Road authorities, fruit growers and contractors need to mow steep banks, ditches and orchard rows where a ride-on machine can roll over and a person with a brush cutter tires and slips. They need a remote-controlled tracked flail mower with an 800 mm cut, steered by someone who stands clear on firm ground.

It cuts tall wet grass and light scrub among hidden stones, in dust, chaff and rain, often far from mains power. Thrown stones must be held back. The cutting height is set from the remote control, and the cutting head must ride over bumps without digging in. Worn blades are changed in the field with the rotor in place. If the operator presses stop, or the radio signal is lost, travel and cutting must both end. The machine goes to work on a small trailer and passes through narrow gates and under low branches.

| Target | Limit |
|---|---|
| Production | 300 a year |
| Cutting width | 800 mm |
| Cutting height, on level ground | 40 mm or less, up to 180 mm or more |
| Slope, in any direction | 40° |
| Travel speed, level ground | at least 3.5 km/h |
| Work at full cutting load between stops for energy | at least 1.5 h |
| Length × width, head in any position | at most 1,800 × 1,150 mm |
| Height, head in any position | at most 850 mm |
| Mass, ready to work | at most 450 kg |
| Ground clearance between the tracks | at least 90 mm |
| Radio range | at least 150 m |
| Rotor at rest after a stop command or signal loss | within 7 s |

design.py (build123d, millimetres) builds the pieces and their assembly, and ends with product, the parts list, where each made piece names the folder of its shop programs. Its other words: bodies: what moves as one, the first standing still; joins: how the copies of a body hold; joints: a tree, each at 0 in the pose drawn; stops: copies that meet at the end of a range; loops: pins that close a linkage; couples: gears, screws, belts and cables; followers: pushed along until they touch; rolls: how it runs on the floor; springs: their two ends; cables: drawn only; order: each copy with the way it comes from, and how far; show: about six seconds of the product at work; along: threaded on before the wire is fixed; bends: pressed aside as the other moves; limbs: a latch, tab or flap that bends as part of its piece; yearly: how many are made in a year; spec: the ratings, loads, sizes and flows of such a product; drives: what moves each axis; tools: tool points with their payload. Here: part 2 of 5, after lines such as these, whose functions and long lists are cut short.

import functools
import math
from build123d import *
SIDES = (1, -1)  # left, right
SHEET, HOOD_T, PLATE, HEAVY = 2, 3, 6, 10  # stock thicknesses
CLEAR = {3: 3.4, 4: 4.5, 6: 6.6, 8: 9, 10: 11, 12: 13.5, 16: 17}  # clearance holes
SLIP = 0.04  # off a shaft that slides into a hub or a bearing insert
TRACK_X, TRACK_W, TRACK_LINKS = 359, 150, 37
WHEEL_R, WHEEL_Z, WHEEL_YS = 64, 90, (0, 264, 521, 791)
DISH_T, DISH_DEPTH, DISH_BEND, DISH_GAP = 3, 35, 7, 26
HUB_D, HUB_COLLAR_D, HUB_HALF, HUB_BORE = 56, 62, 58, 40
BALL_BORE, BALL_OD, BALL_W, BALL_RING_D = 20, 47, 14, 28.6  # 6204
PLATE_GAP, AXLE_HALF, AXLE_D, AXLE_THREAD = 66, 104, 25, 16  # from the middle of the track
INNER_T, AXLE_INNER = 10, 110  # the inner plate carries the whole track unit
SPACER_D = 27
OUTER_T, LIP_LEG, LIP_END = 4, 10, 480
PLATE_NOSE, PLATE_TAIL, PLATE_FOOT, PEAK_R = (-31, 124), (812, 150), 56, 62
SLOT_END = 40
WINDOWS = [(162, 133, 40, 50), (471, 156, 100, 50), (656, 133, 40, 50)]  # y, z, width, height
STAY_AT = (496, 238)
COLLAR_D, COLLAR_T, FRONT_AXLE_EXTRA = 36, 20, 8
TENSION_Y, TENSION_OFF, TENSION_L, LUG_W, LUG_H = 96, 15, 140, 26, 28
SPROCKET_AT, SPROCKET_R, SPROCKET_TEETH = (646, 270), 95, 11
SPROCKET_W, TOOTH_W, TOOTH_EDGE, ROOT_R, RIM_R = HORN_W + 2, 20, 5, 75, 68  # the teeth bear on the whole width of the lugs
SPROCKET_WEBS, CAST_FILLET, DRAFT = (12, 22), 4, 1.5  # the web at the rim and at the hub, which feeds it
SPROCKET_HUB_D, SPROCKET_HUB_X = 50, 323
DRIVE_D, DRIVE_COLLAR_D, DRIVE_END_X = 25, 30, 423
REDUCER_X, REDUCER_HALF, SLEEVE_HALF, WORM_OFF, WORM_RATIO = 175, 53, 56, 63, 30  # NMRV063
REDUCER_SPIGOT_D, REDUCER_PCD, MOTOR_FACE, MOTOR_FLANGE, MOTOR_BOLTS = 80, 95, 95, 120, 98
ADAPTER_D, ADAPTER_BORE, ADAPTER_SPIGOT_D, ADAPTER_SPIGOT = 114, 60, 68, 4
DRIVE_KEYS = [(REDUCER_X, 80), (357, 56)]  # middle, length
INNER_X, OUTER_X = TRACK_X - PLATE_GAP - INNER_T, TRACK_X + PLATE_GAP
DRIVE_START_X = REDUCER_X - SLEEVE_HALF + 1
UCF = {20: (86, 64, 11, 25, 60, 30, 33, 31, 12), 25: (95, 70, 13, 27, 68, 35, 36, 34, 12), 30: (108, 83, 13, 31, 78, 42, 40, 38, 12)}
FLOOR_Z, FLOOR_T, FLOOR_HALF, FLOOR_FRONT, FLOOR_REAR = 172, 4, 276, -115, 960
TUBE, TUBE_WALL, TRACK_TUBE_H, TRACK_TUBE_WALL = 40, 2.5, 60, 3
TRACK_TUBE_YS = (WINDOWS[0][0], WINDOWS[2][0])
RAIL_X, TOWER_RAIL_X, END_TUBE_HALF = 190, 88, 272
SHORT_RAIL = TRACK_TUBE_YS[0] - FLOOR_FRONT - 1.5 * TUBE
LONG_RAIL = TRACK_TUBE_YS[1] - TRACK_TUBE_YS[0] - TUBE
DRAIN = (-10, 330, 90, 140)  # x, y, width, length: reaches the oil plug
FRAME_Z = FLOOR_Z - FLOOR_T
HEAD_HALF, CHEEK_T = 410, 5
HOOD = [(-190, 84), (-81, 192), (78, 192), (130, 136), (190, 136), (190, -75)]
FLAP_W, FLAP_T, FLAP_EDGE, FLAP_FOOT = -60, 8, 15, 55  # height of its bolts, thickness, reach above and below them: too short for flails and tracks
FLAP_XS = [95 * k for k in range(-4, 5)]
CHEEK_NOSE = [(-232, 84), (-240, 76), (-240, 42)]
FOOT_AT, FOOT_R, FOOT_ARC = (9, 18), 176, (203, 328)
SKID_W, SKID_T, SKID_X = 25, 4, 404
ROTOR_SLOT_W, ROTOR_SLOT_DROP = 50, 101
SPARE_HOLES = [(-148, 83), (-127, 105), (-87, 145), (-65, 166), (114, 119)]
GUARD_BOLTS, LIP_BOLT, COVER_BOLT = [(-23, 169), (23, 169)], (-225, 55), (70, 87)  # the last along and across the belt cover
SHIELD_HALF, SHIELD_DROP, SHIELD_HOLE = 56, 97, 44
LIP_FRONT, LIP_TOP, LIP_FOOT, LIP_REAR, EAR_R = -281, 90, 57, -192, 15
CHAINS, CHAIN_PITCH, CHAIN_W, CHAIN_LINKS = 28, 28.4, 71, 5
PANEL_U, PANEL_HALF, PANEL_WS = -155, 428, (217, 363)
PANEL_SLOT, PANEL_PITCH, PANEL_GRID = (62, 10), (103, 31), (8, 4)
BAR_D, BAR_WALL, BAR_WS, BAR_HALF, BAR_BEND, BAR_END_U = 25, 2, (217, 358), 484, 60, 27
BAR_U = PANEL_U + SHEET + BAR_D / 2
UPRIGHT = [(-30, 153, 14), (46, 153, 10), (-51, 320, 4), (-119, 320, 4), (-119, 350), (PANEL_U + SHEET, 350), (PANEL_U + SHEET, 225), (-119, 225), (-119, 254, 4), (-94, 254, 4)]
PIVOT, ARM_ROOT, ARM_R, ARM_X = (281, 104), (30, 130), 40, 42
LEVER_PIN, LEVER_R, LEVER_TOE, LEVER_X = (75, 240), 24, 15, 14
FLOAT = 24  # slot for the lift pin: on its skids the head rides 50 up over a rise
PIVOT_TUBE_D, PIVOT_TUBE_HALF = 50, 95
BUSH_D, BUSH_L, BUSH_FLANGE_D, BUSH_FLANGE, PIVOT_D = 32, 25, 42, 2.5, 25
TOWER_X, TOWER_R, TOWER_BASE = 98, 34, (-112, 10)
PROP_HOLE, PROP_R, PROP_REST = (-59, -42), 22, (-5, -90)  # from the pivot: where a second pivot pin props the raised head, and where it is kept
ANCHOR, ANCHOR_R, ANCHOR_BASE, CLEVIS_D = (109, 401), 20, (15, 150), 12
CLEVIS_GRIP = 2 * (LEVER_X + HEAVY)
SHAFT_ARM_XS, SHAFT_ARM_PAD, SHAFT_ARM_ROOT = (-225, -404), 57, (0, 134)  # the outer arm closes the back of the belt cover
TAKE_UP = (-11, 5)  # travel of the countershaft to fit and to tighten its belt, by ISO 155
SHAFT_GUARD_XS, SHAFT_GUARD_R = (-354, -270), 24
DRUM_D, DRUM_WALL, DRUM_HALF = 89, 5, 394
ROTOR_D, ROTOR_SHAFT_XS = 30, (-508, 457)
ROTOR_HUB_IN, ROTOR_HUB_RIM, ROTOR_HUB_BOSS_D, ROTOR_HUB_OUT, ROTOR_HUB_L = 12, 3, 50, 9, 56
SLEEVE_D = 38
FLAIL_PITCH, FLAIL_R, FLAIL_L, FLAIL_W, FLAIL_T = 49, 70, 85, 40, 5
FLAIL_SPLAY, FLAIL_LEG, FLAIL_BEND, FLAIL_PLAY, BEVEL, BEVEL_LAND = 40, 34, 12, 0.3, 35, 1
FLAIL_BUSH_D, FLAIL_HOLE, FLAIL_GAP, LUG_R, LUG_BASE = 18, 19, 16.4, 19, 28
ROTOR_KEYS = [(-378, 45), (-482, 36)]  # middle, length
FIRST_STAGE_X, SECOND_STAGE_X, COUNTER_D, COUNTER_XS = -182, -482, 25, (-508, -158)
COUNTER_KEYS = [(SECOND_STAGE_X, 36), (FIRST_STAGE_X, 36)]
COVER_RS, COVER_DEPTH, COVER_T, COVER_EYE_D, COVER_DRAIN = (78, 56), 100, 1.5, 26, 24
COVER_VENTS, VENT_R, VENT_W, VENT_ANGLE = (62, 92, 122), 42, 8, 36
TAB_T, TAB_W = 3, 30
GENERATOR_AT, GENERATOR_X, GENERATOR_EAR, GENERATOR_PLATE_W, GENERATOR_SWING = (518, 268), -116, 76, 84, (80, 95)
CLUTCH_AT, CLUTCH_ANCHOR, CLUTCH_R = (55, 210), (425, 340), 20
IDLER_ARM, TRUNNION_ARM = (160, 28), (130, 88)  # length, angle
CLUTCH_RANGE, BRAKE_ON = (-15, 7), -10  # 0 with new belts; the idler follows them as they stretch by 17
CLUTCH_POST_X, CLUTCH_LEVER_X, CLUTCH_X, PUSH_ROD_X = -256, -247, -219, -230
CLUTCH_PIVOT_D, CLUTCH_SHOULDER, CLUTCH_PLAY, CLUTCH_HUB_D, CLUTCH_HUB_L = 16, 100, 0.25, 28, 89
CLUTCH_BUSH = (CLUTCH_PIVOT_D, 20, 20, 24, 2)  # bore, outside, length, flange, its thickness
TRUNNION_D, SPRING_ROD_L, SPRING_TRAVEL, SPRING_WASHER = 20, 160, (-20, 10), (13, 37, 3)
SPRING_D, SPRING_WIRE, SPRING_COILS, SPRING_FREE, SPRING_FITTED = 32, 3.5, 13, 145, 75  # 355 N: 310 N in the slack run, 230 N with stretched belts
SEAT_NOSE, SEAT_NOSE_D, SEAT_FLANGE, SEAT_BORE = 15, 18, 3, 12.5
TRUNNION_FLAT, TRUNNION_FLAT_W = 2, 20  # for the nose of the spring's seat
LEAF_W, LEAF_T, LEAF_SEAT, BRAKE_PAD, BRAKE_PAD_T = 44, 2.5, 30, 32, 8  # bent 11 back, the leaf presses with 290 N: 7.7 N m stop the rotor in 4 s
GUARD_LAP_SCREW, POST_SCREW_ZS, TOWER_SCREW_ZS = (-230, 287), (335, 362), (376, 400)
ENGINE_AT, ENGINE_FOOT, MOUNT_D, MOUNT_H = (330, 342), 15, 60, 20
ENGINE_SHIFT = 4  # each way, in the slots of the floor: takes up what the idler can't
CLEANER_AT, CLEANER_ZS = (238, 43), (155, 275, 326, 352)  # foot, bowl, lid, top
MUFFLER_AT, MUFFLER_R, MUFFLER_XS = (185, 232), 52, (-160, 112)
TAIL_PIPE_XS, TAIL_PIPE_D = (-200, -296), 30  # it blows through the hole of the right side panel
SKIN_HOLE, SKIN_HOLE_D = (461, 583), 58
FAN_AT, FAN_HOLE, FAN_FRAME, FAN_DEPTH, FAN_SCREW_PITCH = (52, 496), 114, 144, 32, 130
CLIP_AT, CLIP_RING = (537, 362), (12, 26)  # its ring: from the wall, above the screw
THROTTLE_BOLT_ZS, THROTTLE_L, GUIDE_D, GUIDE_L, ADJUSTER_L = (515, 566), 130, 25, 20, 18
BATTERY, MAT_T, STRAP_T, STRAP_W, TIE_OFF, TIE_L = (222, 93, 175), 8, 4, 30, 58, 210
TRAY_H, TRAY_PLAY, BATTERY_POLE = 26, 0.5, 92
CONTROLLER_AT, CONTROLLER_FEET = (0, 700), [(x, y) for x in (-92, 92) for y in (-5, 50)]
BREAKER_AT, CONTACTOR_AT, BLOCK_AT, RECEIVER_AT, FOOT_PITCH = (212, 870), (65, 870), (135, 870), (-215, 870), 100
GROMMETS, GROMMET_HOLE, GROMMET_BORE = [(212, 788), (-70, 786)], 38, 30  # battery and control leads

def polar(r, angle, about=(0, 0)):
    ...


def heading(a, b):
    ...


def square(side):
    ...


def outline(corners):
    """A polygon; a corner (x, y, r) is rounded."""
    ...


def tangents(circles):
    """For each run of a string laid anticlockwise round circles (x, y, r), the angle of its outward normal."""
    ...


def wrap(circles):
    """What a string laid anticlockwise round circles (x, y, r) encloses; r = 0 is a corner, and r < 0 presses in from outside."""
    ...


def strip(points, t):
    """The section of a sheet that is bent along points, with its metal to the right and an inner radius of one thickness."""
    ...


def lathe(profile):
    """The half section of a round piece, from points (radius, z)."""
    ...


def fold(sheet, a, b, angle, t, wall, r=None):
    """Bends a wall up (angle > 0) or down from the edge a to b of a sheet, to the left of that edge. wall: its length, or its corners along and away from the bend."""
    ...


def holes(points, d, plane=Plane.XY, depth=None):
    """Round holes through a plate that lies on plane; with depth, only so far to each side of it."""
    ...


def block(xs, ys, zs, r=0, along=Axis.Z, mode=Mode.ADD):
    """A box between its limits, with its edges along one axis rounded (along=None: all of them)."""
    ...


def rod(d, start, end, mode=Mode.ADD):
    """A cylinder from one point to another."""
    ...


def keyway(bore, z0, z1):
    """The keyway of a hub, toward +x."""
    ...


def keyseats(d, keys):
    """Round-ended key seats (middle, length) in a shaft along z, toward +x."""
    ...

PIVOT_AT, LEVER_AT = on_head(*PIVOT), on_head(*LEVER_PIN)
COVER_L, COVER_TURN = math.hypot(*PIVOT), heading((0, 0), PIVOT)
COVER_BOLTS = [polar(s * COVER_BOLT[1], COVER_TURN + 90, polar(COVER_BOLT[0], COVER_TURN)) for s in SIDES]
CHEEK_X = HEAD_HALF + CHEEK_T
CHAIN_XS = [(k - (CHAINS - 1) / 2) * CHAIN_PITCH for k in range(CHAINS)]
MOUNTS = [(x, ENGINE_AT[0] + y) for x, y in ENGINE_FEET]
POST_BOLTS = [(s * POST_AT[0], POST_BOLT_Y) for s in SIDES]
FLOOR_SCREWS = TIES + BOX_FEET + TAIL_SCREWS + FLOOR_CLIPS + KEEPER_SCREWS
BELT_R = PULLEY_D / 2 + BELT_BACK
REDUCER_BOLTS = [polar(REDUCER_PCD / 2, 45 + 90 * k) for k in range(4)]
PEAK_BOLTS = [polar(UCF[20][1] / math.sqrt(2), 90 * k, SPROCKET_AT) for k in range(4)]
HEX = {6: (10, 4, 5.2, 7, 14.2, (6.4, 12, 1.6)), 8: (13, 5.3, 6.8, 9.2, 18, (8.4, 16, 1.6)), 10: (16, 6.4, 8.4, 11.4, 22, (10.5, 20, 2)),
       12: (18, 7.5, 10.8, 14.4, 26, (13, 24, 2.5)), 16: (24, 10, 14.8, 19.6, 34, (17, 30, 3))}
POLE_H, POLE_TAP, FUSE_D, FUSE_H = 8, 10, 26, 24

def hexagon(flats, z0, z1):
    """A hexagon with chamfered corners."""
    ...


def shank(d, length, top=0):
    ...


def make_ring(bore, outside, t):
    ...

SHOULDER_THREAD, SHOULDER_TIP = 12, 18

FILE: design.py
def make_air_cleaner():
    x, y = CLEANER_AT
    with BuildPart() as part:
        revolve(Pos(x, y) * lathe([(0, CLEANER_ZS[0]), (56, CLEANER_ZS[0], 12), (56, 196), (61, 196), (61, 206), (58, 206), (58, CLEANER_ZS[1]), (0, CLEANER_ZS[1])]), Axis((x, y, 0), (0, 0, 1)))
        rod(56, (124, 10, 246), (x - 20, 10, 246))
        rod(60, (x, y, CLEANER_ZS[1]), (x, y, CLEANER_ZS[2] - 8))
        rod(6, (x, y, CLEANER_ZS[1]), (x, y, CLEANER_ZS[3] + 16))
    return part.part


def make_dust_bowl():
    with BuildPart() as part:
        revolve(lathe([(54, CLEANER_ZS[1]), (57, CLEANER_ZS[1]), (59, CLEANER_ZS[2]), (56, CLEANER_ZS[2])]), Axis.Z)
    return part.part


def make_cleaner_lid():
    with BuildPart() as part:
        revolve(lathe([(3.3, CLEANER_ZS[2]), (64, CLEANER_ZS[2]), (64, CLEANER_ZS[2] + 8), (56, CLEANER_ZS[3] - 4, 12), (14, CLEANER_ZS[3]), (3.3, CLEANER_ZS[3])]), Axis.Z)
    return part.part


def make_muffler():
    (y, z), (x0, x1), aim = MUFFLER_AT, MUFFLER_XS, [a - b for a, b in zip(SKIN_HOLE, ENGINE_AT)]
    with BuildPart() as part:
        revolve(Pos(0, y, z) * outline([(x0, 0), (x0, MUFFLER_R, 10), (x1, MUFFLER_R, 10), (x1, 0)]), Axis((0, y, z), (1, 0, 0)))
        rod(34, (-40, 96, 257), (-40, y - 20, 257))
        with BuildLine() as tail:
            FilletPolyline((x0 + 20, y - 22, z), (x0 - 8, y - 22, z), (TAIL_PIPE_XS[0], *aim), (TAIL_PIPE_XS[1], *aim), radius=TAIL_PIPE_D * 0.7)
        for d, mode in ((TAIL_PIPE_D, Mode.ADD), (TAIL_PIPE_D - 3, Mode.SUBTRACT)):
            sweep(Plane((x0 + 20, y - 22, z), z_dir=(-1, 0, 0)) * Face(Wire.make_circle(d / 2)), tail.line, mode=mode)
        for x in (x0 + 30, x1 - 30):
            rod(12, (x, y, z), (x, y, z + MUFFLER_R + 10))
    return part.part


def make_heat_shield():
    (y, z), (x0, x1) = MUFFLER_AT, MUFFLER_XS
    top = z + MUFFLER_R + 12
    with BuildPart() as part:
        extrude(Plane.YZ.offset(x0) * strip([(y - 62, top - 14), (y - 36, top), (y + 36, top), (y + 62, top - 14)], 2), x1 - x0)
        with Locations(((x0 + x1) / 2, y, top)), GridLocations(44, 46, 6, 3):
            Cylinder(9, 40, mode=Mode.SUBTRACT)
    return part.part


def make_engine_screw():
    """The head of a flange screw on the heat shield or the inlet flange."""
    with BuildPart() as part:
        rod(HEX[6][4], (0, 0, 0), (0, 0, 1.5))
        add(hexagon(HEX[6][0], 1, 7))
    return part.part


def make_starter():
    with BuildPart() as part:
        rod(72, (-70, 152, 62), (96, 152, 62))
        rod(42, (-30, 160, 112), (96, 160, 112))
        block((50, 96), (112, 140), (10, 50))
    return part.part


def make_stop_solenoid():
    with BuildPart() as part:
        rod(36, (-70, -112, 20), (-70, -172, 20))
    return part.part


def make_speed_knob():
    with BuildPart() as part:
        rod(8, (-75, -182, 80), (-75, -182, 105))
        revolve(Pos(-75, -182) * lathe([(0, 105), (17, 105, 7), (17, 135, 9), (0, 135)]), Axis((-75, -182, 0), (0, 0, 1)))
    return part.part


def make_decompressor():
    with BuildPart() as part:
        rod(10, (-91, 8, 308), (-91, 8, 330))
        block((-101, -81), (2, 14), (330, 354), 4, Axis.Y)
    return part.part


def make_fuel_pipe():
    path = outline([(-10, 322), (-10, 348, 22), (-48, 348, 22), (-72, 300), (-72, 280)]).outer_wire()
    with BuildPart() as part:
        bends = [edge for edge in path.edges() if abs(edge.center().Y - 301) > 1 or edge.center().X < -60]
        sweep(Pos(-10, 56, 322) * Face(Wire.make_circle(3)), Plane.XZ.offset(-56) * Wire(bends), transition=Transition.ROUND)
    return part.part


def make_engine_mount():
    with BuildPart() as part:
        rod(MOUNT_D, (0, 0, 0), (0, 0, MOUNT_H))
        rod(10, (0, 0, -20), (0, 0, MOUNT_H + 30))
    return part.part


# Electrics


def make_battery():
    length, width, height = BATTERY
    with BuildPart() as part:
        block((-length / 2, length / 2), (-width / 2, width / 2), (0, height), 5)
        for s in SIDES:
            rod(16, (s * BATTERY_POLE, 0, height), (s * BATTERY_POLE, 0, height + POLE_H))
        holes([(s * BATTERY_POLE, 0) for s in SIDES], 6, Plane.XY.offset(height + POLE_H), POLE_TAP)
    return part.part


def make_battery_fuse(capped):
    """Screwed onto a pole, whose top is at z = 0; a cap covers the pole unless a second lead leaves it."""
    skirt = [(8.5, 0), (8.5, 1 - POLE_H), (FUSE_D / 2, 1 - POLE_H)] if capped else [(8, 0), (8, 4), (FUSE_D / 2, 4)]
    with BuildPart() as part:
        revolve(lathe([(0, 0), *skirt, (FUSE_D / 2, FUSE_H, 4), (0, FUSE_H)]), Axis.Z)
        shank(6, POLE_TAP - 2)
    return part.part


def unit_foot(width):
    block((-width / 2, width / 2), (-FOOT_PITCH / 2 - 7, FOOT_PITCH / 2 + 7), (0, 3), 4)
    holes([(0, s * FOOT_PITCH / 2) for s in SIDES], CLEAR[4])


def make_controller():
    with BuildPart() as part:
        block((-100, 100), (-62, 62), (0, 3), 5)
        block((-84, 84), (-60, 60), (3, 38), 4)
        with Locations((0, -18, 46)), GridLocations(12, 1, 13, 1):
            Box(3, 80, 16)
        with Locations((0, 45, 42)), GridLocations(20, 1, 8, 1):
            Cylinder(5, 8)  # studs: three phases, plus, minus, three phases
        holes(CONTROLLER_FEET, CLEAR[4])
    return part.part


def make_breaker():
    with BuildPart() as part:
        unit_foot(54)
        extrude(Plane.YZ * outline([(-40, 3), (40, 3), (40, 50), (22, 50), (22, 70), (-22, 70), (-22, 50), (-40, 50)]), 27, both=True)
        block((-22, 22), (2, 12), (70, 80), 2, Axis.X)
    return part.part


def make_contactor():
    with BuildPart() as part:
        unit_foot(40)
        rod(56, (0, 0, 3), (0, 0, 62))
        for s in SIDES:
            rod(8, (0, s * 14, 62), (0, s * 14, 78))
    return part.part


def make_fuse_block():
    with BuildPart() as part:
        unit_foot(46)
        block((-23, 23), (-42, 42), (3, 36), 3)
        with Locations((0, 0, 38)), GridLocations(24, 20, 2, 4):
            Cylinder(4, 4)
    return part.part


def make_receiver():
    with BuildPart() as part:
        unit_foot(36)
        block((-18, 18), (-32, 32), (3, 22), 3)
        rod(8, (0, 22, 22), (0, 22, 32))  # aerial socket
    return part.part


def make_fan():
    """Its frame lies on the wall at z = 0, with the louvres over its filter toward +z."""
    with BuildPart() as part:
        block((-FAN_FRAME / 2, FAN_FRAME / 2), (-FAN_FRAME / 2, FAN_FRAME / 2), (0, 4), 6)
        block((1 - FAN_HOLE / 2, FAN_HOLE / 2 - 1), (1 - FAN_HOLE / 2, FAN_HOLE / 2 - 1), (-FAN_DEPTH, 14), 6)
        rod(FAN_HOLE - 8, (0, 0, -FAN_DEPTH), (0, 0, 11), Mode.SUBTRACT)
        with Locations((0, 0, 12)), GridLocations(1, 11, 1, 9):
            Box(FAN_HOLE - 16, 6, 6, mode=Mode.SUBTRACT)
        rod(40, (0, 0, -FAN_DEPTH), (0, 0, -6))  # its impeller and filter mat are left out
        with Locations((0, 0, 2 - FAN_DEPTH)), PolarLocations(0, 2, 45, 180):
            Box(FAN_HOLE, 6, 4)
        holes(square(FAN_SCREW_PITCH), CLEAR[4])
    return part.part


def make_grommet():
    with BuildPart() as part:
        revolve(lathe([(GROMMET_BORE / 2, -3), (GROMMET_HOLE / 2 + 3, -3), (GROMMET_HOLE / 2 + 3, 0), (GROMMET_HOLE / 2, 0), (GROMMET_HOLE / 2, SHEET), (GROMMET_HOLE / 2 + 3, SHEET), (GROMMET_HOLE / 2 + 3, SHEET + 3), (GROMMET_BORE / 2, SHEET + 3)]), Axis.Z)
    return part.part


def make_cable_clip():
    with BuildPart() as part:
        block((-8, 8), (-8, 30), (0, 2), 3)
        rod(24, (-8, *CLIP_RING[::-1]), (8, *CLIP_RING[::-1]))
        rod(20, (-8, *CLIP_RING[::-1]), (8, *CLIP_RING[::-1]), Mode.SUBTRACT)
        holes([(0, 0)], CLEAR[6])
    return part.part


def make_cable_tie():
    with BuildPart() as part:
        add(make_ring(6, 8.4, 3.6))
        block((3.6, 8), (-2.6, 2.6), (-0.6, 4.2))
    return part.part


def panel_stem():
    """The threaded stem of a 22 mm panel unit (IEC 60947-5-1)."""
    rod(22, (0, 0, 0), (0, 0, -14))
    rod(20, (0, 0, -14), (0, 0, -40))


def make_stop_base():
    with BuildPart() as part:
        block((-36, 36), (-26, 26), (0, 19), 6)
        panel_stem()
    return part.part


def make_stop_button():
    with BuildPart() as part:
        revolve(lathe([(0, 19), (11, 19), (11, 24), (18, 24), (18, 32, 3), (0, 33)]), Axis.Z)
    return part.part


def make_key_switch():
    with BuildPart() as part:
        revolve(lathe([(0, 0), (16, 0), (15, 12, 2), (0, 12)]), Axis.Z)
        extrude(Plane.XZ * wrap([(-5, 12), (5, 12), (0, 38, 18)]), 3, both=True)
        holes([(0, 46)], 6, Plane.XZ)
        panel_stem()
    return part.part


def make_charge_socket():
    with BuildPart() as part:
        revolve(lathe([(0, 0), (15, 0), (15, 9, 2), (0, 9)]), Axis.Z)
        panel_stem()
    return part.part


def make_aerial():
    with BuildPart() as part:
        revolve(lathe([(0, 0), (20, 0), (19, 12, 5), (0, 13)]), Axis.Z)
        panel_stem()
    return part.part


def make_cable_adjuster():
    with BuildPart() as part:
        add(hexagon(8, 0, 10))
        shank(6, ADJUSTER_L)
        holes([(0, 0)], 2.4)
    return part.part


def make_panel_nut():
    with BuildPart() as part:
        add(hexagon(27, 0, 5))
        holes([(0, 0)], 22)
    return part.part


def make_star_stem():
    with BuildPart() as part:
        add(hexagon(HEX[12][0], 0, HEX[12][1]))
        shank(12, THROTTLE_L)
    return part.part


def make_star_knob():
    with BuildPart() as part:
        revolve(lathe([(0, -14), (10, -14), (12, 0), (22, 2), (22, 14, 3), (12, 16), (12, 22, 3), (0, 22)]), Axis.Z)
        with PolarLocations(25, 6):
            Cylinder(7, 60, mode=Mode.SUBTRACT)
        add(make_star_stem(), mode=Mode.SUBTRACT)
    return part.part


def make_flanged_bush(bore, outside, length, flange, t):
    with BuildPart() as part:
        revolve(lathe([(bore / 2, -length), (outside / 2, -length), (outside / 2, 0), (flange / 2, 0), (flange / 2, t), (bore / 2, t)]), Axis.Z)
    return part.part


# Chassis


def tube_section(w, h, wall):
    with BuildSketch() as section:
        RectangleRounded(w, h, 2 * wall)
        RectangleRounded(w - 2 * wall, h - 2 * wall, wall, mode=Mode.SUBTRACT)
    return section.sketch


def make_box_tube(w, h, wall, length):
    with BuildPart() as part:
        extrude(tube_section(w, h, wall), length / 2, both=True)
    return part.part


def make_track_tube():
    return make_box_tube(TUBE, TRACK_TUBE_H, TRACK_TUBE_WALL, 2 * (INNER_X + INNER_T))


def make_end_tube():
    return make_box_tube(TUBE, TUBE, TUBE_WALL, 2 * END_TUBE_HALF)


def make_short_rail():
    return make_box_tube(TUBE, TUBE, TUBE_WALL, SHORT_RAIL)


def make_long_rail():
    return make_box_tube(TUBE, TUBE, TUBE_WALL, LONG_RAIL)


def make_floor():
    with BuildPart() as part:
        with BuildSketch():
            with Locations((0, (FLOOR_FRONT + FLOOR_REAR) / 2)):
                RectangleRounded(2 * FLOOR_HALF, FLOOR_REAR - FLOOR_FRONT, 8)
            with Locations(DRAIN[:2]):
                RectangleRounded(*DRAIN[2:], 20, mode=Mode.SUBTRACT)
            with Locations(*MOUNTS):
                SlotCenterToCenter(2 * ENGINE_SHIFT, CLEAR[10], rotation=90, mode=Mode.SUBTRACT)
        extrude(amount=FLOOR_T)
        holes(FLOOR_SCREWS, CLEAR[6])
        holes(POST_BOLTS, CLEAR[10])
    return part.part


def tower(base, top, r):
    """A plate that stands on the floor, drawn about the hole at its top."""
    return wrap([(base[0] - top[0], FLOOR_Z - top[1]), (base[1] - top[0], FLOOR_Z - top[1]), (0, 0, r)])


def make_pivot_tower():
    foot = [(y - PIVOT_AT[0], FLOOR_Z - PIVOT_AT[1]) for y in TOWER_BASE]
    with BuildPart() as part:
        extrude(wrap([*foot, (0, 0, TOWER_R), (*PROP_HOLE, PROP_R)]), HEAVY)
        holes([(0, 0), PROP_HOLE, PROP_REST], PIVOT_D + 0.3)
    return part.part


def make_anchor_tower():
    with BuildPart() as part:
        extrude(tower(ANCHOR_BASE, ANCHOR, ANCHOR_R), HEAVY)
        holes([(0, 0)], CLEVIS_D + 0.3)
    return part.part


def make_clutch_tower():
    with BuildPart() as part:
        extrude(tower((CLUTCH_AT[0] - 24, CLUTCH_AT[0] + 24), CLUTCH_AT, CLUTCH_R), HEAVY)
        holes([(0, 0)], SHOULDER_THREAD)
    return part.part


POST_SCREWS, TOWER_SCREWS = ([(0, z - at[1]) for z in zs] for at, zs in ((CLUTCH_AT, POST_SCREW_ZS), (CLUTCH_ANCHOR, TOWER_SCREW_ZS)))


def make_clutch_post():
    """Holds the outer end of the clutch's pivot, and the belt guard."""
    foot = FLOOR_Z - CLUTCH_AT[1]
    with BuildPart() as part:
        extrude(wrap([(-24, foot), (24, foot), (*POST_SCREWS[1], 12)]), PLATE)
        holes([(0, 0)], CLUTCH_PIVOT_D)
        holes(POST_SCREWS, 6)
    return part.part


def make_push_rod_tower():
    foot = FLOOR_Z - CLUTCH_ANCHOR[1]
    with BuildPart() as part:
        extrude(wrap([(-25, foot), (30, foot), (*TOWER_SCREWS[1], 15)]), HEAVY)
        holes([(0, 0)], CLEVIS_D + 0.3)
        holes(TOWER_SCREWS, 6)
    return part.part


def make_generator_plate():
    foot, half = FLOOR_Z - GENERATOR_AT[1], GENERATOR_PLATE_W / 2
    with BuildPart() as part:
        extrude(outline([(-half, foot), (half, foot), (half, -25, 4), (-16, -25, 12), (-16, 25, 12), (half, 25, 4), (half, GENERATOR_EAR + 18, 10), (-half, GENERATOR_EAR + 18, 10)]), PLATE)
        holes([(0, -GENERATOR_EAR)], CLEAR[10])
        with BuildSketch():  # the belt is tensioned by swinging the generator in this slot
            SlotArc(Edge.make_three_point_arc(*(polar(2 * GENERATOR_EAR, a, (0, -GENERATOR_EAR)) for a in (GENERATOR_SWING[0], 90, GENERATOR_SWING[1]))), CLEAR[10])
        extrude(amount=PLATE, mode=Mode.SUBTRACT)
    return part.part


# Track units

PLATE_CIRCLES = [(PLATE_NOSE[0], PLATE_FOOT, 0), (PLATE_TAIL[0], PLATE_FOOT, 0), (*PLATE_TAIL, 0), (*SPROCKET_AT, PEAK_R), (*PLATE_NOSE, 0)]


def track_plate():
    with BuildSketch() as plate:
        add(wrap(PLATE_CIRCLES))
        with Locations((PLATE_NOSE[0], WHEEL_Z)):
            SlotOverall(2 * (SLOT_END - PLATE_NOSE[0]), CLEAR[AXLE_THREAD], mode=Mode.SUBTRACT)
        with Locations(*((y, WHEEL_Z) for y in WHEEL_YS[1:]), STAY_AT):
            Circle(CLEAR[AXLE_THREAD] / 2, mode=Mode.SUBTRACT)
    return plate.sketch


def make_inner_plate():
    with BuildPart() as part:
        with BuildSketch():
            add(track_plate())
            with Locations(*((y, FRAME_Z - TRACK_TUBE_H / 2) for y in TRACK_TUBE_YS)):
                RectangleRounded(TUBE + 0.2, TRACK_TUBE_H + 0.2, 2 * TRACK_TUBE_WALL, mode=Mode.SUBTRACT)
            with Locations(WINDOWS[1][:2]):
                RectangleRounded(*WINDOWS[1][2:], 2, mode=Mode.SUBTRACT)
        extrude(amount=INNER_T)
        holes([SPROCKET_AT], ADAPTER_SPIGOT_D + 0.3)
        holes(REDUCER_BOLTS, CLEAR[8], Plane((*SPROCKET_AT, 0)))
    return part.part


def make_left_outer_plate():
    rise = tangents(PLATE_CIRCLES)[3] - 90
    with BuildPart() as part:
        with BuildSketch():
            add(track_plate())
            for y, z, width, height in WINDOWS:
                with Locations((y, z)):
                    RectangleRounded(width, height, 2, mode=Mode.SUBTRACT)
        extrude(amount=OUTER_T)
        fold(Plane.XY, polar(8, rise, PLATE_NOSE), polar(LIP_END, rise, PLATE_NOSE), 90, OUTER_T, LIP_LEG)
        fold(Plane.XY, (PLATE_TAIL[0], PLATE_FOOT), (PLATE_NOSE[0], PLATE_FOOT), 90, OUTER_T, LIP_LEG)
        holes(PEAK_BOLTS, CLEAR[10])
    return part.part


def make_right_outer_plate():
    with BuildPart() as part:
        add(mirror(make_left_outer_plate(), Plane.XY, mode=Mode.PRIVATE))
    return part.part


def make_tension_lug():
    with BuildPart() as part:
        extrude(outline([(0, -LUG_W / 2), (LUG_H, -LUG_W / 2, 8), (LUG_H, LUG_W / 2, 8), (0, LUG_W / 2)]), HEAVY)
        holes([(TENSION_OFF, 0)], CLEAR[10])
    return part.part


def make_bushing(bore, outside, length, edge=0.5):
    with BuildPart() as part:
        revolve(lathe([(bore / 2, 0), (outside / 2 - edge, 0), (outside / 2, edge), (outside / 2, length - edge), (outside / 2 - edge, length), (bore / 2, length)]), Axis.Z)
    return part.part


def make_tension_collar():
    return make_bushing(CLEAR[AXLE_THREAD], COLLAR_D, COLLAR_T)


def make_wheel_spacer():
    return make_bushing(BALL_BORE + 0.1, SPACER_D, PLATE_GAP - HUB_HALF)


def both_ends(half):
    """A profile that is the same on each side of z = 0, from its half with z rising."""
    return [(r, -z) for r, z in half[::-1]] + half


def make_wheel_hub():
    seat = BALL_OD / 2 - 0.01  # N7 for a 6204
    outside = [(HUB_COLLAR_D / 2, DISH_GAP), (HUB_D / 2, DISH_GAP), (HUB_D / 2, HUB_HALF - 1), (HUB_D / 2 - 1, HUB_HALF)]
    inside = [(HUB_BORE / 2, HUB_HALF - BALL_W), (seat, HUB_HALF - BALL_W), (seat, HUB_HALF - 0.8), (seat + 0.8, HUB_HALF)]
    with BuildPart() as part:
        revolve(lathe(both_ends(outside) + both_ends(inside)[::-1]), Axis.Z)
    return part.part


def make_wheel_dish():
    with BuildPart() as part:
        revolve(lathe([(HUB_D / 2 + 0.1, 0), (WHEEL_R, 0, DISH_BEND + DISH_T), (WHEEL_R, DISH_DEPTH), (WHEEL_R - DISH_T, DISH_DEPTH), (WHEEL_R - DISH_T, DISH_T, DISH_BEND), (HUB_D / 2 + 0.1, DISH_T)]), Axis.Z)
    return part.part


def axle_end(z):
    return [(AXLE_THREAD / 2, z - 1.5), (AXLE_THREAD / 2 - 1.5, z), (0, z)]


def make_axle(extra=0):
    """+z points outward; the inner end is the longer."""
    journal, shoulder = BALL_BORE / 2 - 0.005, PLATE_GAP - 1  # g6: the spacers clamp the inner rings
    middle = both_ends([(AXLE_D / 2, HUB_HALF - BALL_W), (journal, HUB_HALF - BALL_W), (journal, shoulder - 0.8), (journal - 0.8, shoulder), (AXLE_THREAD / 2, shoulder)])
    with BuildPart() as part:
        revolve(lathe([(r, -z) for r, z in axle_end(AXLE_INNER + extra)[::-1]] + middle + axle_end(AXLE_HALF + extra)), Axis.Z)
    return part.part


def make_front_axle():
    """Longer, to make room for its tension collars."""
    return make_axle(FRONT_AXLE_EXTRA)


def make_stay():
    with BuildPart() as part:
        revolve(lathe(both_ends([(AXLE_D / 2, PLATE_GAP - 0.5), (AXLE_D / 2 - 0.5, PLATE_GAP), (AXLE_THREAD / 2, PLATE_GAP), *axle_end(AXLE_HALF)])), Axis.Z)
    return part.part


SPROCKET_HUB_L = OUTER_X - UCF[20][6] - SPROCKET_HUB_X
SPROCKET_ENDS = (SPROCKET_HUB_X - TRACK_X, SPROCKET_HUB_X + SPROCKET_HUB_L - TRACK_X)


def make_sprocket_casting(stock):
    """The mould parts in the middle of the web, z = 0; stock: what stands on each end of the hub."""
    lean, half, hub, (thin, thick) = math.tan(math.radians(DRAFT)), SPROCKET_W / 2, SPROCKET_HUB_D / 2, (web / 2 for web in SPROCKET_WEBS)
    with BuildPart() as part:
        with BuildSketch() as rim:
            with PolarLocations(0, SPROCKET_TEETH, 180 / SPROCKET_TEETH):
                Rectangle(SPROCKET_R + 1, TOOTH_W, align=(Align.MIN, Align.CENTER))
            Circle(ROOT_R)
            Circle(SPROCKET_R, mode=Mode.INTERSECT)
            for r, corner in ((SPROCKET_R, TOOTH_EDGE), (ROOT_R, CAST_FILLET)):
                fillet([v for v in rim.vertices() if abs(math.hypot(v.X, v.Y) - r) < 0.01 and abs(v.Y) > 0.01], corner)
        extrude(amount=half)
        draft([face for face in part.faces() if abs(face.normal_at().Z) < 0.01], Plane.XY, DRAFT)
        mirror(about=Plane.XY)
        for s, end in zip((-1, 1), SPROCKET_ENDS):
            top = abs(end) + stock
            web = [(hub + (abs(end) - thick) * lean, thick, CAST_FILLET), (RIM_R - (half - thin) * lean, thin, CAST_FILLET)]
            pocket = [(hub - stock * lean, top), *web, (RIM_R, half), (RIM_R, top)]
            rod(2 * RIM_R, (0, 0, 0), (0, 0, s * top))
            revolve(lathe([(r, s * z, *rest) for r, z, *rest in pocket]), Axis.Z, mode=Mode.SUBTRACT)
    return part.part


def make_sprocket():
    """+z points outward."""
    bore, (inner, outer) = DRIVE_D / 2, SPROCKET_ENDS
    with BuildPart() as part:
        add(make_sprocket_casting(0))
        revolve(lathe([(0, inner), (bore + 0.5, inner), (bore, inner + 0.5), (bore, outer - 0.5), (bore + 0.5, outer), (0, outer)]), Axis.Z, mode=Mode.SUBTRACT)
        keyway(DRIVE_D, inner, outer)
    return part.part


DRIVE_TAP = 28  # depth of the hole for the end bolt


def make_drive_shaft():
    """z is the distance from the middle of the machine."""
    seat, journal, collar, step = (DRIVE_D - SLIP) / 2, (20 - SLIP) / 2, DRIVE_COLLAR_D / 2, SPROCKET_HUB_X + SPROCKET_HUB_L - 1
    with BuildPart() as part:
        revolve(lathe([(0, DRIVE_START_X + DRIVE_TAP), (4, DRIVE_START_X + DRIVE_TAP), (4, DRIVE_START_X), (seat - 1, DRIVE_START_X), (seat, DRIVE_START_X + 1), (seat, REDUCER_X + SLEEVE_HALF), (collar, REDUCER_X + SLEEVE_HALF),
                       (collar, SPROCKET_HUB_X), (seat, SPROCKET_HUB_X), (seat, step - 1), (seat - 1, step), (journal, step), (journal, DRIVE_END_X - 1), (journal - 1, DRIVE_END_X), (0, DRIVE_END_X)]), Axis.Z)
        keyseats(DRIVE_D, DRIVE_KEYS)
    return part.part


ADAPTER_L = INNER_X - REDUCER_X - REDUCER_HALF


def make_reducer_adapter():
    top, spigot, recess = ADAPTER_L + ADAPTER_SPIGOT, ADAPTER_SPIGOT_D / 2, REDUCER_SPIGOT_D / 2
    with BuildPart() as part:
        revolve(lathe([(ADAPTER_BORE / 2, ADAPTER_SPIGOT), (recess, ADAPTER_SPIGOT), (recess, 0.5), (recess + 0.5, 0), (ADAPTER_D / 2, 0), (ADAPTER_D / 2, ADAPTER_L), (spigot, ADAPTER_L),
                       (spigot, top - 1), (spigot - 1, top), (ADAPTER_BORE / 2, top)]), Axis.Z)
        holes(REDUCER_BOLTS, CLEAR[8], depth=top)
    return part.part


# Head


def make_cheek():
    corners = [polar(FOOT_R, FOOT_ARC[1], FOOT_AT), *HOOD[::-1], *CHEEK_NOSE, polar(FOOT_R, FOOT_ARC[0], FOOT_AT)]
    with BuildPart() as part:
        with BuildSketch():
            with BuildLine():
                Polyline(*corners)
                CenterArc(FOOT_AT, FOOT_R, FOOT_ARC[0], FOOT_ARC[1] - FOOT_ARC[0])
            make_face()
            with Locations((0, -ROTOR_SLOT_DROP / 2)):
                SlotCenterToCenter(ROTOR_SLOT_DROP, ROTOR_SLOT_W, rotation=90, mode=Mode.SUBTRACT)
        extrude(amount=CHEEK_T, dir=(0, 0, 1))
        holes(SPARE_HOLES + COVER_BOLTS + GUARD_BOLTS + [LIP_BOLT], CLEAR[10])
        holes(square(UCF[ROTOR_D][1]), CLEAR[10])
    return part.part


def make_skid():
    with BuildPart() as part:
        revolve(Rot(0, 0, FOOT_ARC[0]) * lathe([(FOOT_R, 0), (FOOT_R + SKID_T, 0), (FOOT_R + SKID_T, SKID_W), (FOOT_R, SKID_W)]), Axis.Z, FOOT_ARC[1] - FOOT_ARC[0])
    return part.part


def make_hood():
    with BuildPart() as part:
        extrude(strip(HOOD, HOOD_T), HEAD_HALF, both=True)
        holes([(x, 0) for x in FLAP_XS], CLEAR[6], Plane((REAR_U, FLAP_W, 0), x_dir=(0, 0, 1), z_dir=(1, 0, 0)), 2 * HOOD_T)
    return part.part


def make_back_tube():
    return make_box_tube(TUBE, TUBE, TUBE_WALL, 2 * HEAD_HALF)


def rear_layer(foot, t):
    """A layer on the rear wall of the hood, drawn about its row of bolts with y up."""
    with BuildPart() as part:
        block((-HEAD_HALF, HEAD_HALF), (-foot, FLAP_EDGE), (0, t))
        holes([(x, 0) for x in FLAP_XS], CLEAR[6])
    return part.part


def make_rear_flap():
    return rear_layer(FLAP_FOOT, FLAP_T)


def make_flap_strip():
    return rear_layer(FLAP_EDGE, HOOD_T)


def make_wrap_shield():
    with BuildPart() as part:
        extrude(outline([(-SHIELD_HALF, -SHIELD_DROP, 10), (SHIELD_HALF, -SHIELD_DROP, 10), (SHIELD_HALF, SHIELD_HALF, 10), (-SHIELD_HALF, SHIELD_HALF, 10)]), SHEET)
        holes([(0, 0)], SHIELD_HOLE)
        holes(square(UCF[ROTOR_D][1]), CLEAR[10])
    return part.part


def make_chain_lip():
    """x across and y to the rear, with the underside of its top at z = 0."""
    half, front, under = CHEEK_X - HOOD_T, LIP_FRONT + 2 * HOOD_T, LIP_TOP - 2 * HOOD_T
    start, end, drop = front + 2, LIP_REAR - 6, under - LIP_BOLT[1]
    with BuildPart() as part:
        extrude(outline([(-half, front), (half, front), (half, LIP_REAR), (-half, LIP_REAR)]), HOOD_T)
        apron = fold(Plane.XY, (half - 2, front), (2 - half, front), -90, HOOD_T, under - LIP_FOOT)
        holes([(half - 2 + x, under - CHAIN_W) for x in CHAIN_XS], CLEAR[6], apron, HOOD_T)
        for s in SIDES:
            a, b = (start, end)[::-s]
            ear = [(end, 0), (LIP_BOLT[0] + 8, drop + EAR_R + 6, EAR_R), (start, under - LIP_FOOT - 3, 3), (start, 0)]
            wall = fold(Plane.XY, (s * half, a), (s * half, b), -90, HOOD_T, [(abs(u - a), *rest) for u, *rest in ear])
            holes([(abs(LIP_BOLT[0] - a), drop)], CLEAR[10], wall, HOOD_T)
    return part.part


def make_guard_upright():
    with BuildPart() as part:
        extrude(outline(UPRIGHT), PLATE)
        holes([(BAR_U, w) for w in BAR_WS], BAR_D)
        holes(GUARD_BOLTS, CLEAR[10])
    return part.part


def make_guard_bar():
    """Along x, with its ends swept back to +y."""
    reach = BAR_END_U - BAR_U
    with BuildPart() as part:
        with BuildLine() as path:
            FilletPolyline((-BAR_HALF, reach), (-BAR_HALF, 0), (BAR_HALF, 0), (BAR_HALF, reach), radius=BAR_BEND)
        with BuildSketch(Plane((-BAR_HALF, reach, 0), z_dir=(0, -1, 0))):
            Circle(BAR_D / 2)
            Circle(BAR_D / 2 - BAR_WALL, mode=Mode.SUBTRACT)
        sweep(path=path.line)
    return part.part


def make_tube_plug():
    with BuildPart() as part:
        revolve(lathe([(0, -12), (BAR_D / 2 - BAR_WALL - 0.5, -12), (BAR_D / 2 - BAR_WALL + 0.3, -10), (BAR_D / 2 - BAR_WALL + 0.3, 0), (BAR_D / 2, 0), (BAR_D / 2, 4, 3), (0, 5)]), Axis.Z)
    return part.part


def make_guard_panel():
    with BuildPart() as part:
        with BuildSketch():
            RectangleRounded(2 * PANEL_HALF, PANEL_WS[1] - PANEL_WS[0], 5)
            with GridLocations(*PANEL_PITCH, *PANEL_GRID):
                SlotOverall(*PANEL_SLOT, mode=Mode.SUBTRACT)
        extrude(amount=SHEET)
    return part.part


REAR_U = HOOD[-1][0]


def make_lift_lever():
    with BuildPart() as part:
        extrude(wrap([(REAR_U, ARM_ROOT[0]), (*PIVOT, ARM_R), (*LEVER_PIN, LEVER_R), (LEVER_PIN[0] - FLOAT, LEVER_PIN[1], LEVER_R), (LEVER_TOE, HOOD[2][1]), HOOD[2], (HOOD[3][0] - 3, HOOD[3][1] + 3.2), (HOOD[3][0] + 4, HOOD[3][1]), HOOD[4]]), HEAVY)
        holes([PIVOT], PIVOT_TUBE_D + 0.2)
        with BuildSketch():
            with Locations((LEVER_PIN[0] - FLOAT / 2, LEVER_PIN[1])):
                SlotCenterToCenter(FLOAT, CLEVIS_D + 0.3)
        extrude(amount=HEAVY, mode=Mode.SUBTRACT)
    return part.part


def make_lift_arm():
    with BuildPart() as part:
        extrude(wrap([(REAR_U, ARM_ROOT[0]), (*PIVOT, ARM_R), (REAR_U, ARM_ROOT[1])]), HEAVY)
        holes([PIVOT], PIVOT_TUBE_D + 0.2)
    return part.part


def make_shaft_arm():
    (u, w), pad = PIVOT, SHAFT_ARM_PAD
    with BuildPart() as part:
        extrude(outline([(REAR_U, SHAFT_ARM_ROOT[0]), (u + pad, w - pad, 16), (u + pad, w + pad, 16), (u - pad - 10, w + pad, 16), (REAR_U, SHAFT_ARM_ROOT[1])]), HEAVY)
        with BuildSketch():  # the bearings shift in these slots to tension the rotor's belt
            with Locations(polar(sum(TAKE_UP) / 2, COVER_TURN, PIVOT)):
                SlotCenterToCenter(TAKE_UP[1] - TAKE_UP[0], COUNTER_D + 5, rotation=COVER_TURN)
                with Locations(*square(UCF[COUNTER_D][1])):
                    SlotCenterToCenter(TAKE_UP[1] - TAKE_UP[0], CLEAR[10], rotation=COVER_TURN)
        extrude(amount=HEAVY, mode=Mode.SUBTRACT)
    return part.part


def make_shaft_guard():
    """A trough from the back of the hood round the countershaft, whose axis is at the origin."""
    def trough(r):
        return outline([(REAR_U - PIVOT[0], -r), (r, -r, r), (r, r, r), (REAR_U - PIVOT[0], r)])

    with BuildPart() as part:
        extrude(trough(SHAFT_GUARD_R) - trough(SHAFT_GUARD_R - SHEET), SHAFT_GUARD_XS[1] - SHAFT_GUARD_XS[0], dir=(0, 0, 1))
    return part.part


def make_bushed_tube(d, bore, half):
    inside = [(bore / 2, half - 0.8), (bore / 2 + 0.8, half)]  # H7 for the bushes
    with BuildPart() as part:
        revolve(lathe(both_ends([(d / 2, half - 1), (d / 2 - 1, half)]) + both_ends(inside)[::-1]), Axis.Z)
    return part.part


def make_pivot_tube():
    return make_bushed_tube(PIVOT_TUBE_D, BUSH_D, PIVOT_TUBE_HALF)


PIVOT_GRIP, PIVOT_THREAD_L, PIVOT_WASHER, PIVOT_FLATS, PIVOT_HEAD = 2 * (TOWER_X + HEAVY), 28, (17, 40, 6), 30, 12


def make_pivot_pin():
    """Its hexagon head bears at z = 0; the nut draws a washer onto the tower, just clear of the shoulder."""
    r, tip = PIVOT_D / 2 - 0.04, -PIVOT_GRIP - PIVOT_THREAD_L
    with BuildPart() as part:
        revolve(lathe([(0, tip), (6.5, tip), (8, tip + 1.5), (8, 0.5 - PIVOT_GRIP), (r - 1, 0.5 - PIVOT_GRIP), (r, 1.5 - PIVOT_GRIP), (r, 0), (0, 0)]), Axis.Z)
        with BuildSketch():
            RegularPolygon(PIVOT_FLATS / 2, 6, major_radius=False)
        extrude(amount=PIVOT_HEAD)
        revolve(lathe([(PIVOT_FLATS / 2 - 1, PIVOT_HEAD), (PIVOT_FLATS / 2 + 3, PIVOT_HEAD - 2.3), (PIVOT_FLATS / 2 + 3, PIVOT_HEAD)]), Axis.Z, mode=Mode.SUBTRACT)
    return part.part


CLIP_GROOVE_D, CLIP_GROOVE_W = 9, 1.15  # DIN 6799


def make_clevis_pin():
    r, groove = CLEVIS_D / 2, -CLEVIS_GRIP - 0.3
    tip = groove - CLIP_GROOVE_W - 3
    with BuildPart() as part:
        revolve(lathe([(0, tip), (r - 1, tip), (r, tip + 1), (r, groove - CLIP_GROOVE_W), (CLIP_GROOVE_D / 2, groove - CLIP_GROOVE_W), (CLIP_GROOVE_D / 2, groove), (r, groove), (r, 0), (9, 0), (9, 4), (0, 4)]), Axis.Z)
    return part.part

# Rotor: after welding it is balanced in two planes; the small weights are left out


def make_drum():
    with BuildPart() as part:
        with BuildSketch():
            Circle(DRUM_D / 2)
            Circle(DRUM_D / 2 - DRUM_WALL, mode=Mode.SUBTRACT)
        extrude(amount=DRUM_HALF, both=True)
    return part.part


def make_rotor_hub():
    """The drum ends at z = 0."""
    spigot, boss, bore, back = DRUM_D / 2 - DRUM_WALL - 0.1, ROTOR_HUB_BOSS_D / 2, ROTOR_D / 2, ROTOR_HUB_OUT - ROTOR_HUB_L
    with BuildPart() as part:
        revolve(lathe([(bore, back + 0.5), (bore + 0.5, back), (boss, back), (boss, -ROTOR_HUB_IN), (spigot - 1, -ROTOR_HUB_IN), (spigot, 1 - ROTOR_HUB_IN), (spigot, 0), (DRUM_D / 2, 0), (DRUM_D / 2, ROTOR_HUB_RIM),
                       (boss, ROTOR_HUB_RIM), (boss, ROTOR_HUB_OUT), (bore + 0.5, ROTOR_HUB_OUT), (bore, ROTOR_HUB_OUT - 0.5)]), Axis.Z)
        keyway(ROTOR_D, back, ROTOR_HUB_OUT)
    return part.part


def make_rotor_sleeve():
    return make_bushing(ROTOR_D + 0.1, SLEEVE_D, CHEEK_X + UCF[ROTOR_D][6] - UCF[ROTOR_D][7] - DRUM_HALF - ROTOR_HUB_OUT)


CENTRE_D, CENTRE_DEPTH = 8, 4


def make_line_shaft(d, ends, keys):
    """Bright bar with centres; z is the machine's x."""
    r, (z0, z1) = (d - SLIP) / 2, ends
    with BuildPart() as part:
        revolve(lathe([(0, z0 + CENTRE_DEPTH), (CENTRE_D / 2, z0), (r - 1, z0), (r, z0 + 1), (r, z1 - 1), (r - 1, z1), (CENTRE_D / 2, z1), (0, z1 - CENTRE_DEPTH)]), Axis.Z)
        keyseats(d, keys)
    return part.part


def make_rotor_shaft():
    return make_line_shaft(ROTOR_D, ROTOR_SHAFT_XS, ROTOR_KEYS)


def make_countershaft():
    return make_line_shaft(COUNTER_D, COUNTER_XS, COUNTER_KEYS)


def make_flail_lug():
    """The drum's axis is at the origin, the pin on +x."""
    with BuildPart() as part:
        extrude(wrap([(30, LUG_BASE), (30, -LUG_BASE), (FLAIL_R, 0, LUG_R)]), PLATE)
        holes([(0, 0)], DRUM_D)
        holes([(FLAIL_R, 0)], 12.5)
    return part.part


def make_flail_bush():
    return make_bushing(12.2, FLAIL_BUSH_D, FLAIL_GAP)


def bevels(x0, x1):
    """Grinds both long edges of a blade that lies along x, so that it can be turned round."""
    run = (FLAIL_T - BEVEL_LAND) / math.tan(math.radians(BEVEL))
    for s in SIDES:
        extrude(Plane.YZ.offset(x0) * outline([(s * FLAIL_W / 2, BEVEL_LAND), (s * FLAIL_W / 2, FLAIL_T), (s * (FLAIL_W / 2 - run), FLAIL_T)]), x1 - x0, dir=(1, 0, 0), mode=Mode.SUBTRACT)


def make_straight_blade():
    """The pin is at the origin, the tip toward +x."""
    with BuildPart() as part:
        extrude(wrap([(FLAIL_L, -FLAIL_W / 2), (FLAIL_L, FLAIL_W / 2), (0, 0, FLAIL_W / 2)]), FLAIL_T)
        holes([(0, 0)], FLAIL_HOLE)
        bevels(FLAIL_L - FLAIL_LEG, FLAIL_L)
    return part.part


SPLAY = math.radians(FLAIL_SPLAY)
FLAIL_SHANK = FLAIL_L - FLAIL_LEG * math.cos(SPLAY) - (FLAIL_BEND + FLAIL_T) * math.sin(SPLAY)
BLADE_EYE = Pos(0, 0, FLAIL_T + FLAIL_BEND) * Rot(0, FLAIL_SPLAY, 0) * Pos(-FLAIL_SHANK, 0, -FLAIL_T - FLAIL_BEND)


def make_bent_blade():
    """Its cutting leg lies along +x; the shank rises from it to the eye."""
    with BuildPart() as part:
        extrude(outline([(0, -FLAIL_W / 2), (FLAIL_LEG, -FLAIL_W / 2), (FLAIL_LEG, FLAIL_W / 2), (0, FLAIL_W / 2)]), FLAIL_T)
        top = FLAIL_SHANK + FLAIL_W / 2
        stem = fold(Plane.XY, (0, -FLAIL_W / 2), (0, FLAIL_W / 2), FLAIL_SPLAY, FLAIL_T, [(0, 0), (FLAIL_W, 0), (FLAIL_W, top, FLAIL_W / 2), (0, top, FLAIL_W / 2)], FLAIL_BEND)
        holes([(FLAIL_W / 2, FLAIL_SHANK)], FLAIL_HOLE, stem, FLAIL_T)
        bevels(0, FLAIL_LEG)
    return part.part


# Belt cover: the rotor's axis is at the origin, the countershaft's on +x


def cover_circles(inset=0):
    return [(0, 0, COVER_RS[0] - inset), (COVER_L + TAKE_UP[1], 0, COVER_RS[1] - inset)]


def make_cover_face():
    with BuildPart() as part:
        with BuildSketch():
            add(wrap(cover_circles()))
            for x in COVER_VENTS:
                SlotArc(Edge.make_three_point_arc(*(polar(VENT_R, a, (x + 6 - VENT_R, 0)) for a in (-VENT_ANGLE, 0, VENT_ANGLE))), VENT_W, mode=Mode.SUBTRACT)
        extrude(amount=COVER_T)
        holes([(0, 0), (COVER_L, 0)], COVER_EYE_D)
        holes([(0.6 * COVER_L, 0)], VENT_W)
    return part.part


def make_cover_rim():
    lower = tangents(cover_circles())[0]
    with BuildPart() as part:
        extrude(wrap(cover_circles()) - wrap(cover_circles(COVER_T)), COVER_DEPTH - COVER_T)
        with Locations(Pos(*polar(0.6 * COVER_L, lower + 90, polar(COVER_RS[0], lower))) * Rot(0, 0, lower + 90)):
            Box(0.4, COVER_DRAIN, 3 * COVER_DEPTH, mode=Mode.SUBTRACT)  # the seam
    return part.part


def tab_places():
    """Each tab stands with its bolt at the origin and its x square to the rim."""
    return [(bolt, COVER_TURN + normal) for bolt, normal in zip(COVER_BOLTS, tangents(cover_circles())[::-1])]


def make_cover_tab():
    bolt, normal = tab_places()[0]
    reach = sum(a * b for a, b in zip(bolt, polar(1, normal))) - COVER_RS[0]
    with BuildPart() as part:
        extrude(outline([(-reach, -TAB_W / 2), (14, -TAB_W / 2, 12), (14, TAB_W / 2, 12), (-reach, TAB_W / 2)]), TAB_T)
        holes([(0, 0)], CLEAR[10])
    return part.part


# Clutch: the plates are drawn about its pivot

ARM_IDLER, ARM_PIN = polar(*IDLER_ARM), polar(*TRUNNION_ARM)


def make_clutch_arm():
    with BuildPart() as part:
        extrude(wrap([(0, 0, CLUTCH_R + 5), (*ARM_IDLER, 17), (*polar(95, (IDLER_ARM[1] + TRUNNION_ARM[1]) / 2), -22), (*ARM_PIN, CLUTCH_R)]), HEAVY)
        holes([(0, 0)], CLUTCH_HUB_D + 0.2)
        holes([ARM_IDLER], 10)
        holes([ARM_PIN], TRUNNION_D + 0.3)
    return part.part


def make_clutch_lever():
    with BuildPart() as part:
        extrude(wrap([(0, 0, CLUTCH_R + 1), (*ARM_PIN, CLUTCH_R - 3)]), PLATE)
        holes([(0, 0)], CLUTCH_HUB_D + 0.2)
        holes([ARM_PIN], TRUNNION_D + 0.3)
    return part.part


def make_clutch_hub():
    return make_bushed_tube(CLUTCH_HUB_D, CLUTCH_BUSH[1], CLUTCH_HUB_L / 2)


TRUNNION_L, TRUNNION_MIDDLE = CLUTCH_X + HEAVY - CLUTCH_LEVER_X, PUSH_ROD_X - CLUTCH_LEVER_X


def make_trunnion():
    """Turns in the arm and the lever; the spring's screw slides through it, and keeps it in."""
    r = TRUNNION_D / 2
    with BuildPart() as part:
        revolve(lathe([(0, 0), (r - 1, 0), (r, 1), (r, TRUNNION_L - 1), (r - 1, TRUNNION_L), (0, TRUNNION_L)]), Axis.Z)
        block((r - TRUNNION_FLAT, r), (-r, r), (TRUNNION_MIDDLE - TRUNNION_FLAT_W / 2, TRUNNION_MIDDLE + TRUNNION_FLAT_W / 2), mode=Mode.SUBTRACT)
        holes([(0, TRUNNION_MIDDLE)], SEAT_BORE, Plane.YZ)
    return part.part


def make_spring_seat():
    """The spring bears at z = 0; the sleeve guides it, and meets the washer before the coils close."""
    bore, guide, end, nose = SEAT_BORE / 2, SPRING_D / 2 - SPRING_WIRE - 1, SPRING_TRAVEL[1] - SPRING_FITTED, SEAT_FLANGE + SEAT_NOSE
    with BuildPart() as part:
        revolve(lathe([(bore, end), (guide - 1, end), (guide, end + 1), (guide, 0), (SPRING_D / 2, 0), (SPRING_D / 2, SEAT_FLANGE), (SEAT_NOSE_D / 2, SEAT_FLANGE), (SEAT_NOSE_D / 2, nose), (bore, nose)]), Axis.Z)
    return part.part


def make_clutch_spring():
    return make_ring(SPRING_D - 2 * SPRING_WIRE, SPRING_D, SPRING_FITTED)


# The brake's pieces lie along x from the clutch's pivot, with y across the machine
PAD_HEIGHT = CLUTCH_HUB_D / 2 + HEAVY + LEAF_T + BRAKE_PAD_T
BRAKE_REACH = math.sqrt(math.dist(CLUTCH_AT, PIVOT_AT) ** 2 - (PAD_HEIGHT + BELT_R) ** 2)
BRAKE_TURN = heading(CLUTCH_AT, PIVOT_AT) + math.degrees(math.atan2(PAD_HEIGHT + BELT_R, BRAKE_REACH)) - BRAKE_ON
LEAF_SCREWS = [(-3, s * LEAF_W / 4) for s in SIDES]


def make_brake_seat():
    with BuildPart() as part:
        with BuildSketch():
            RectangleRounded(LEAF_SEAT, LEAF_W, 2)
        extrude(amount=HEAVY)
        holes(LEAF_SCREWS, 6)
    return part.part


def make_brake_leaf():
    end = BRAKE_REACH + BRAKE_PAD / 2
    with BuildPart() as part:
        extrude(outline([(-LEAF_SEAT / 2, -LEAF_W / 2, 2), (end, -LEAF_W / 2, 2), (end, LEAF_W / 2, 2), (-LEAF_SEAT / 2, LEAF_W / 2, 2)]), LEAF_T)
        holes(LEAF_SCREWS, CLEAR[6])
    return part.part


def make_brake_pad():
    with BuildPart() as part:
        block((-BRAKE_PAD / 2, BRAKE_PAD / 2), (-LEAF_W / 2, LEAF_W / 2), (0, BRAKE_PAD_T), 2)
    return part.part
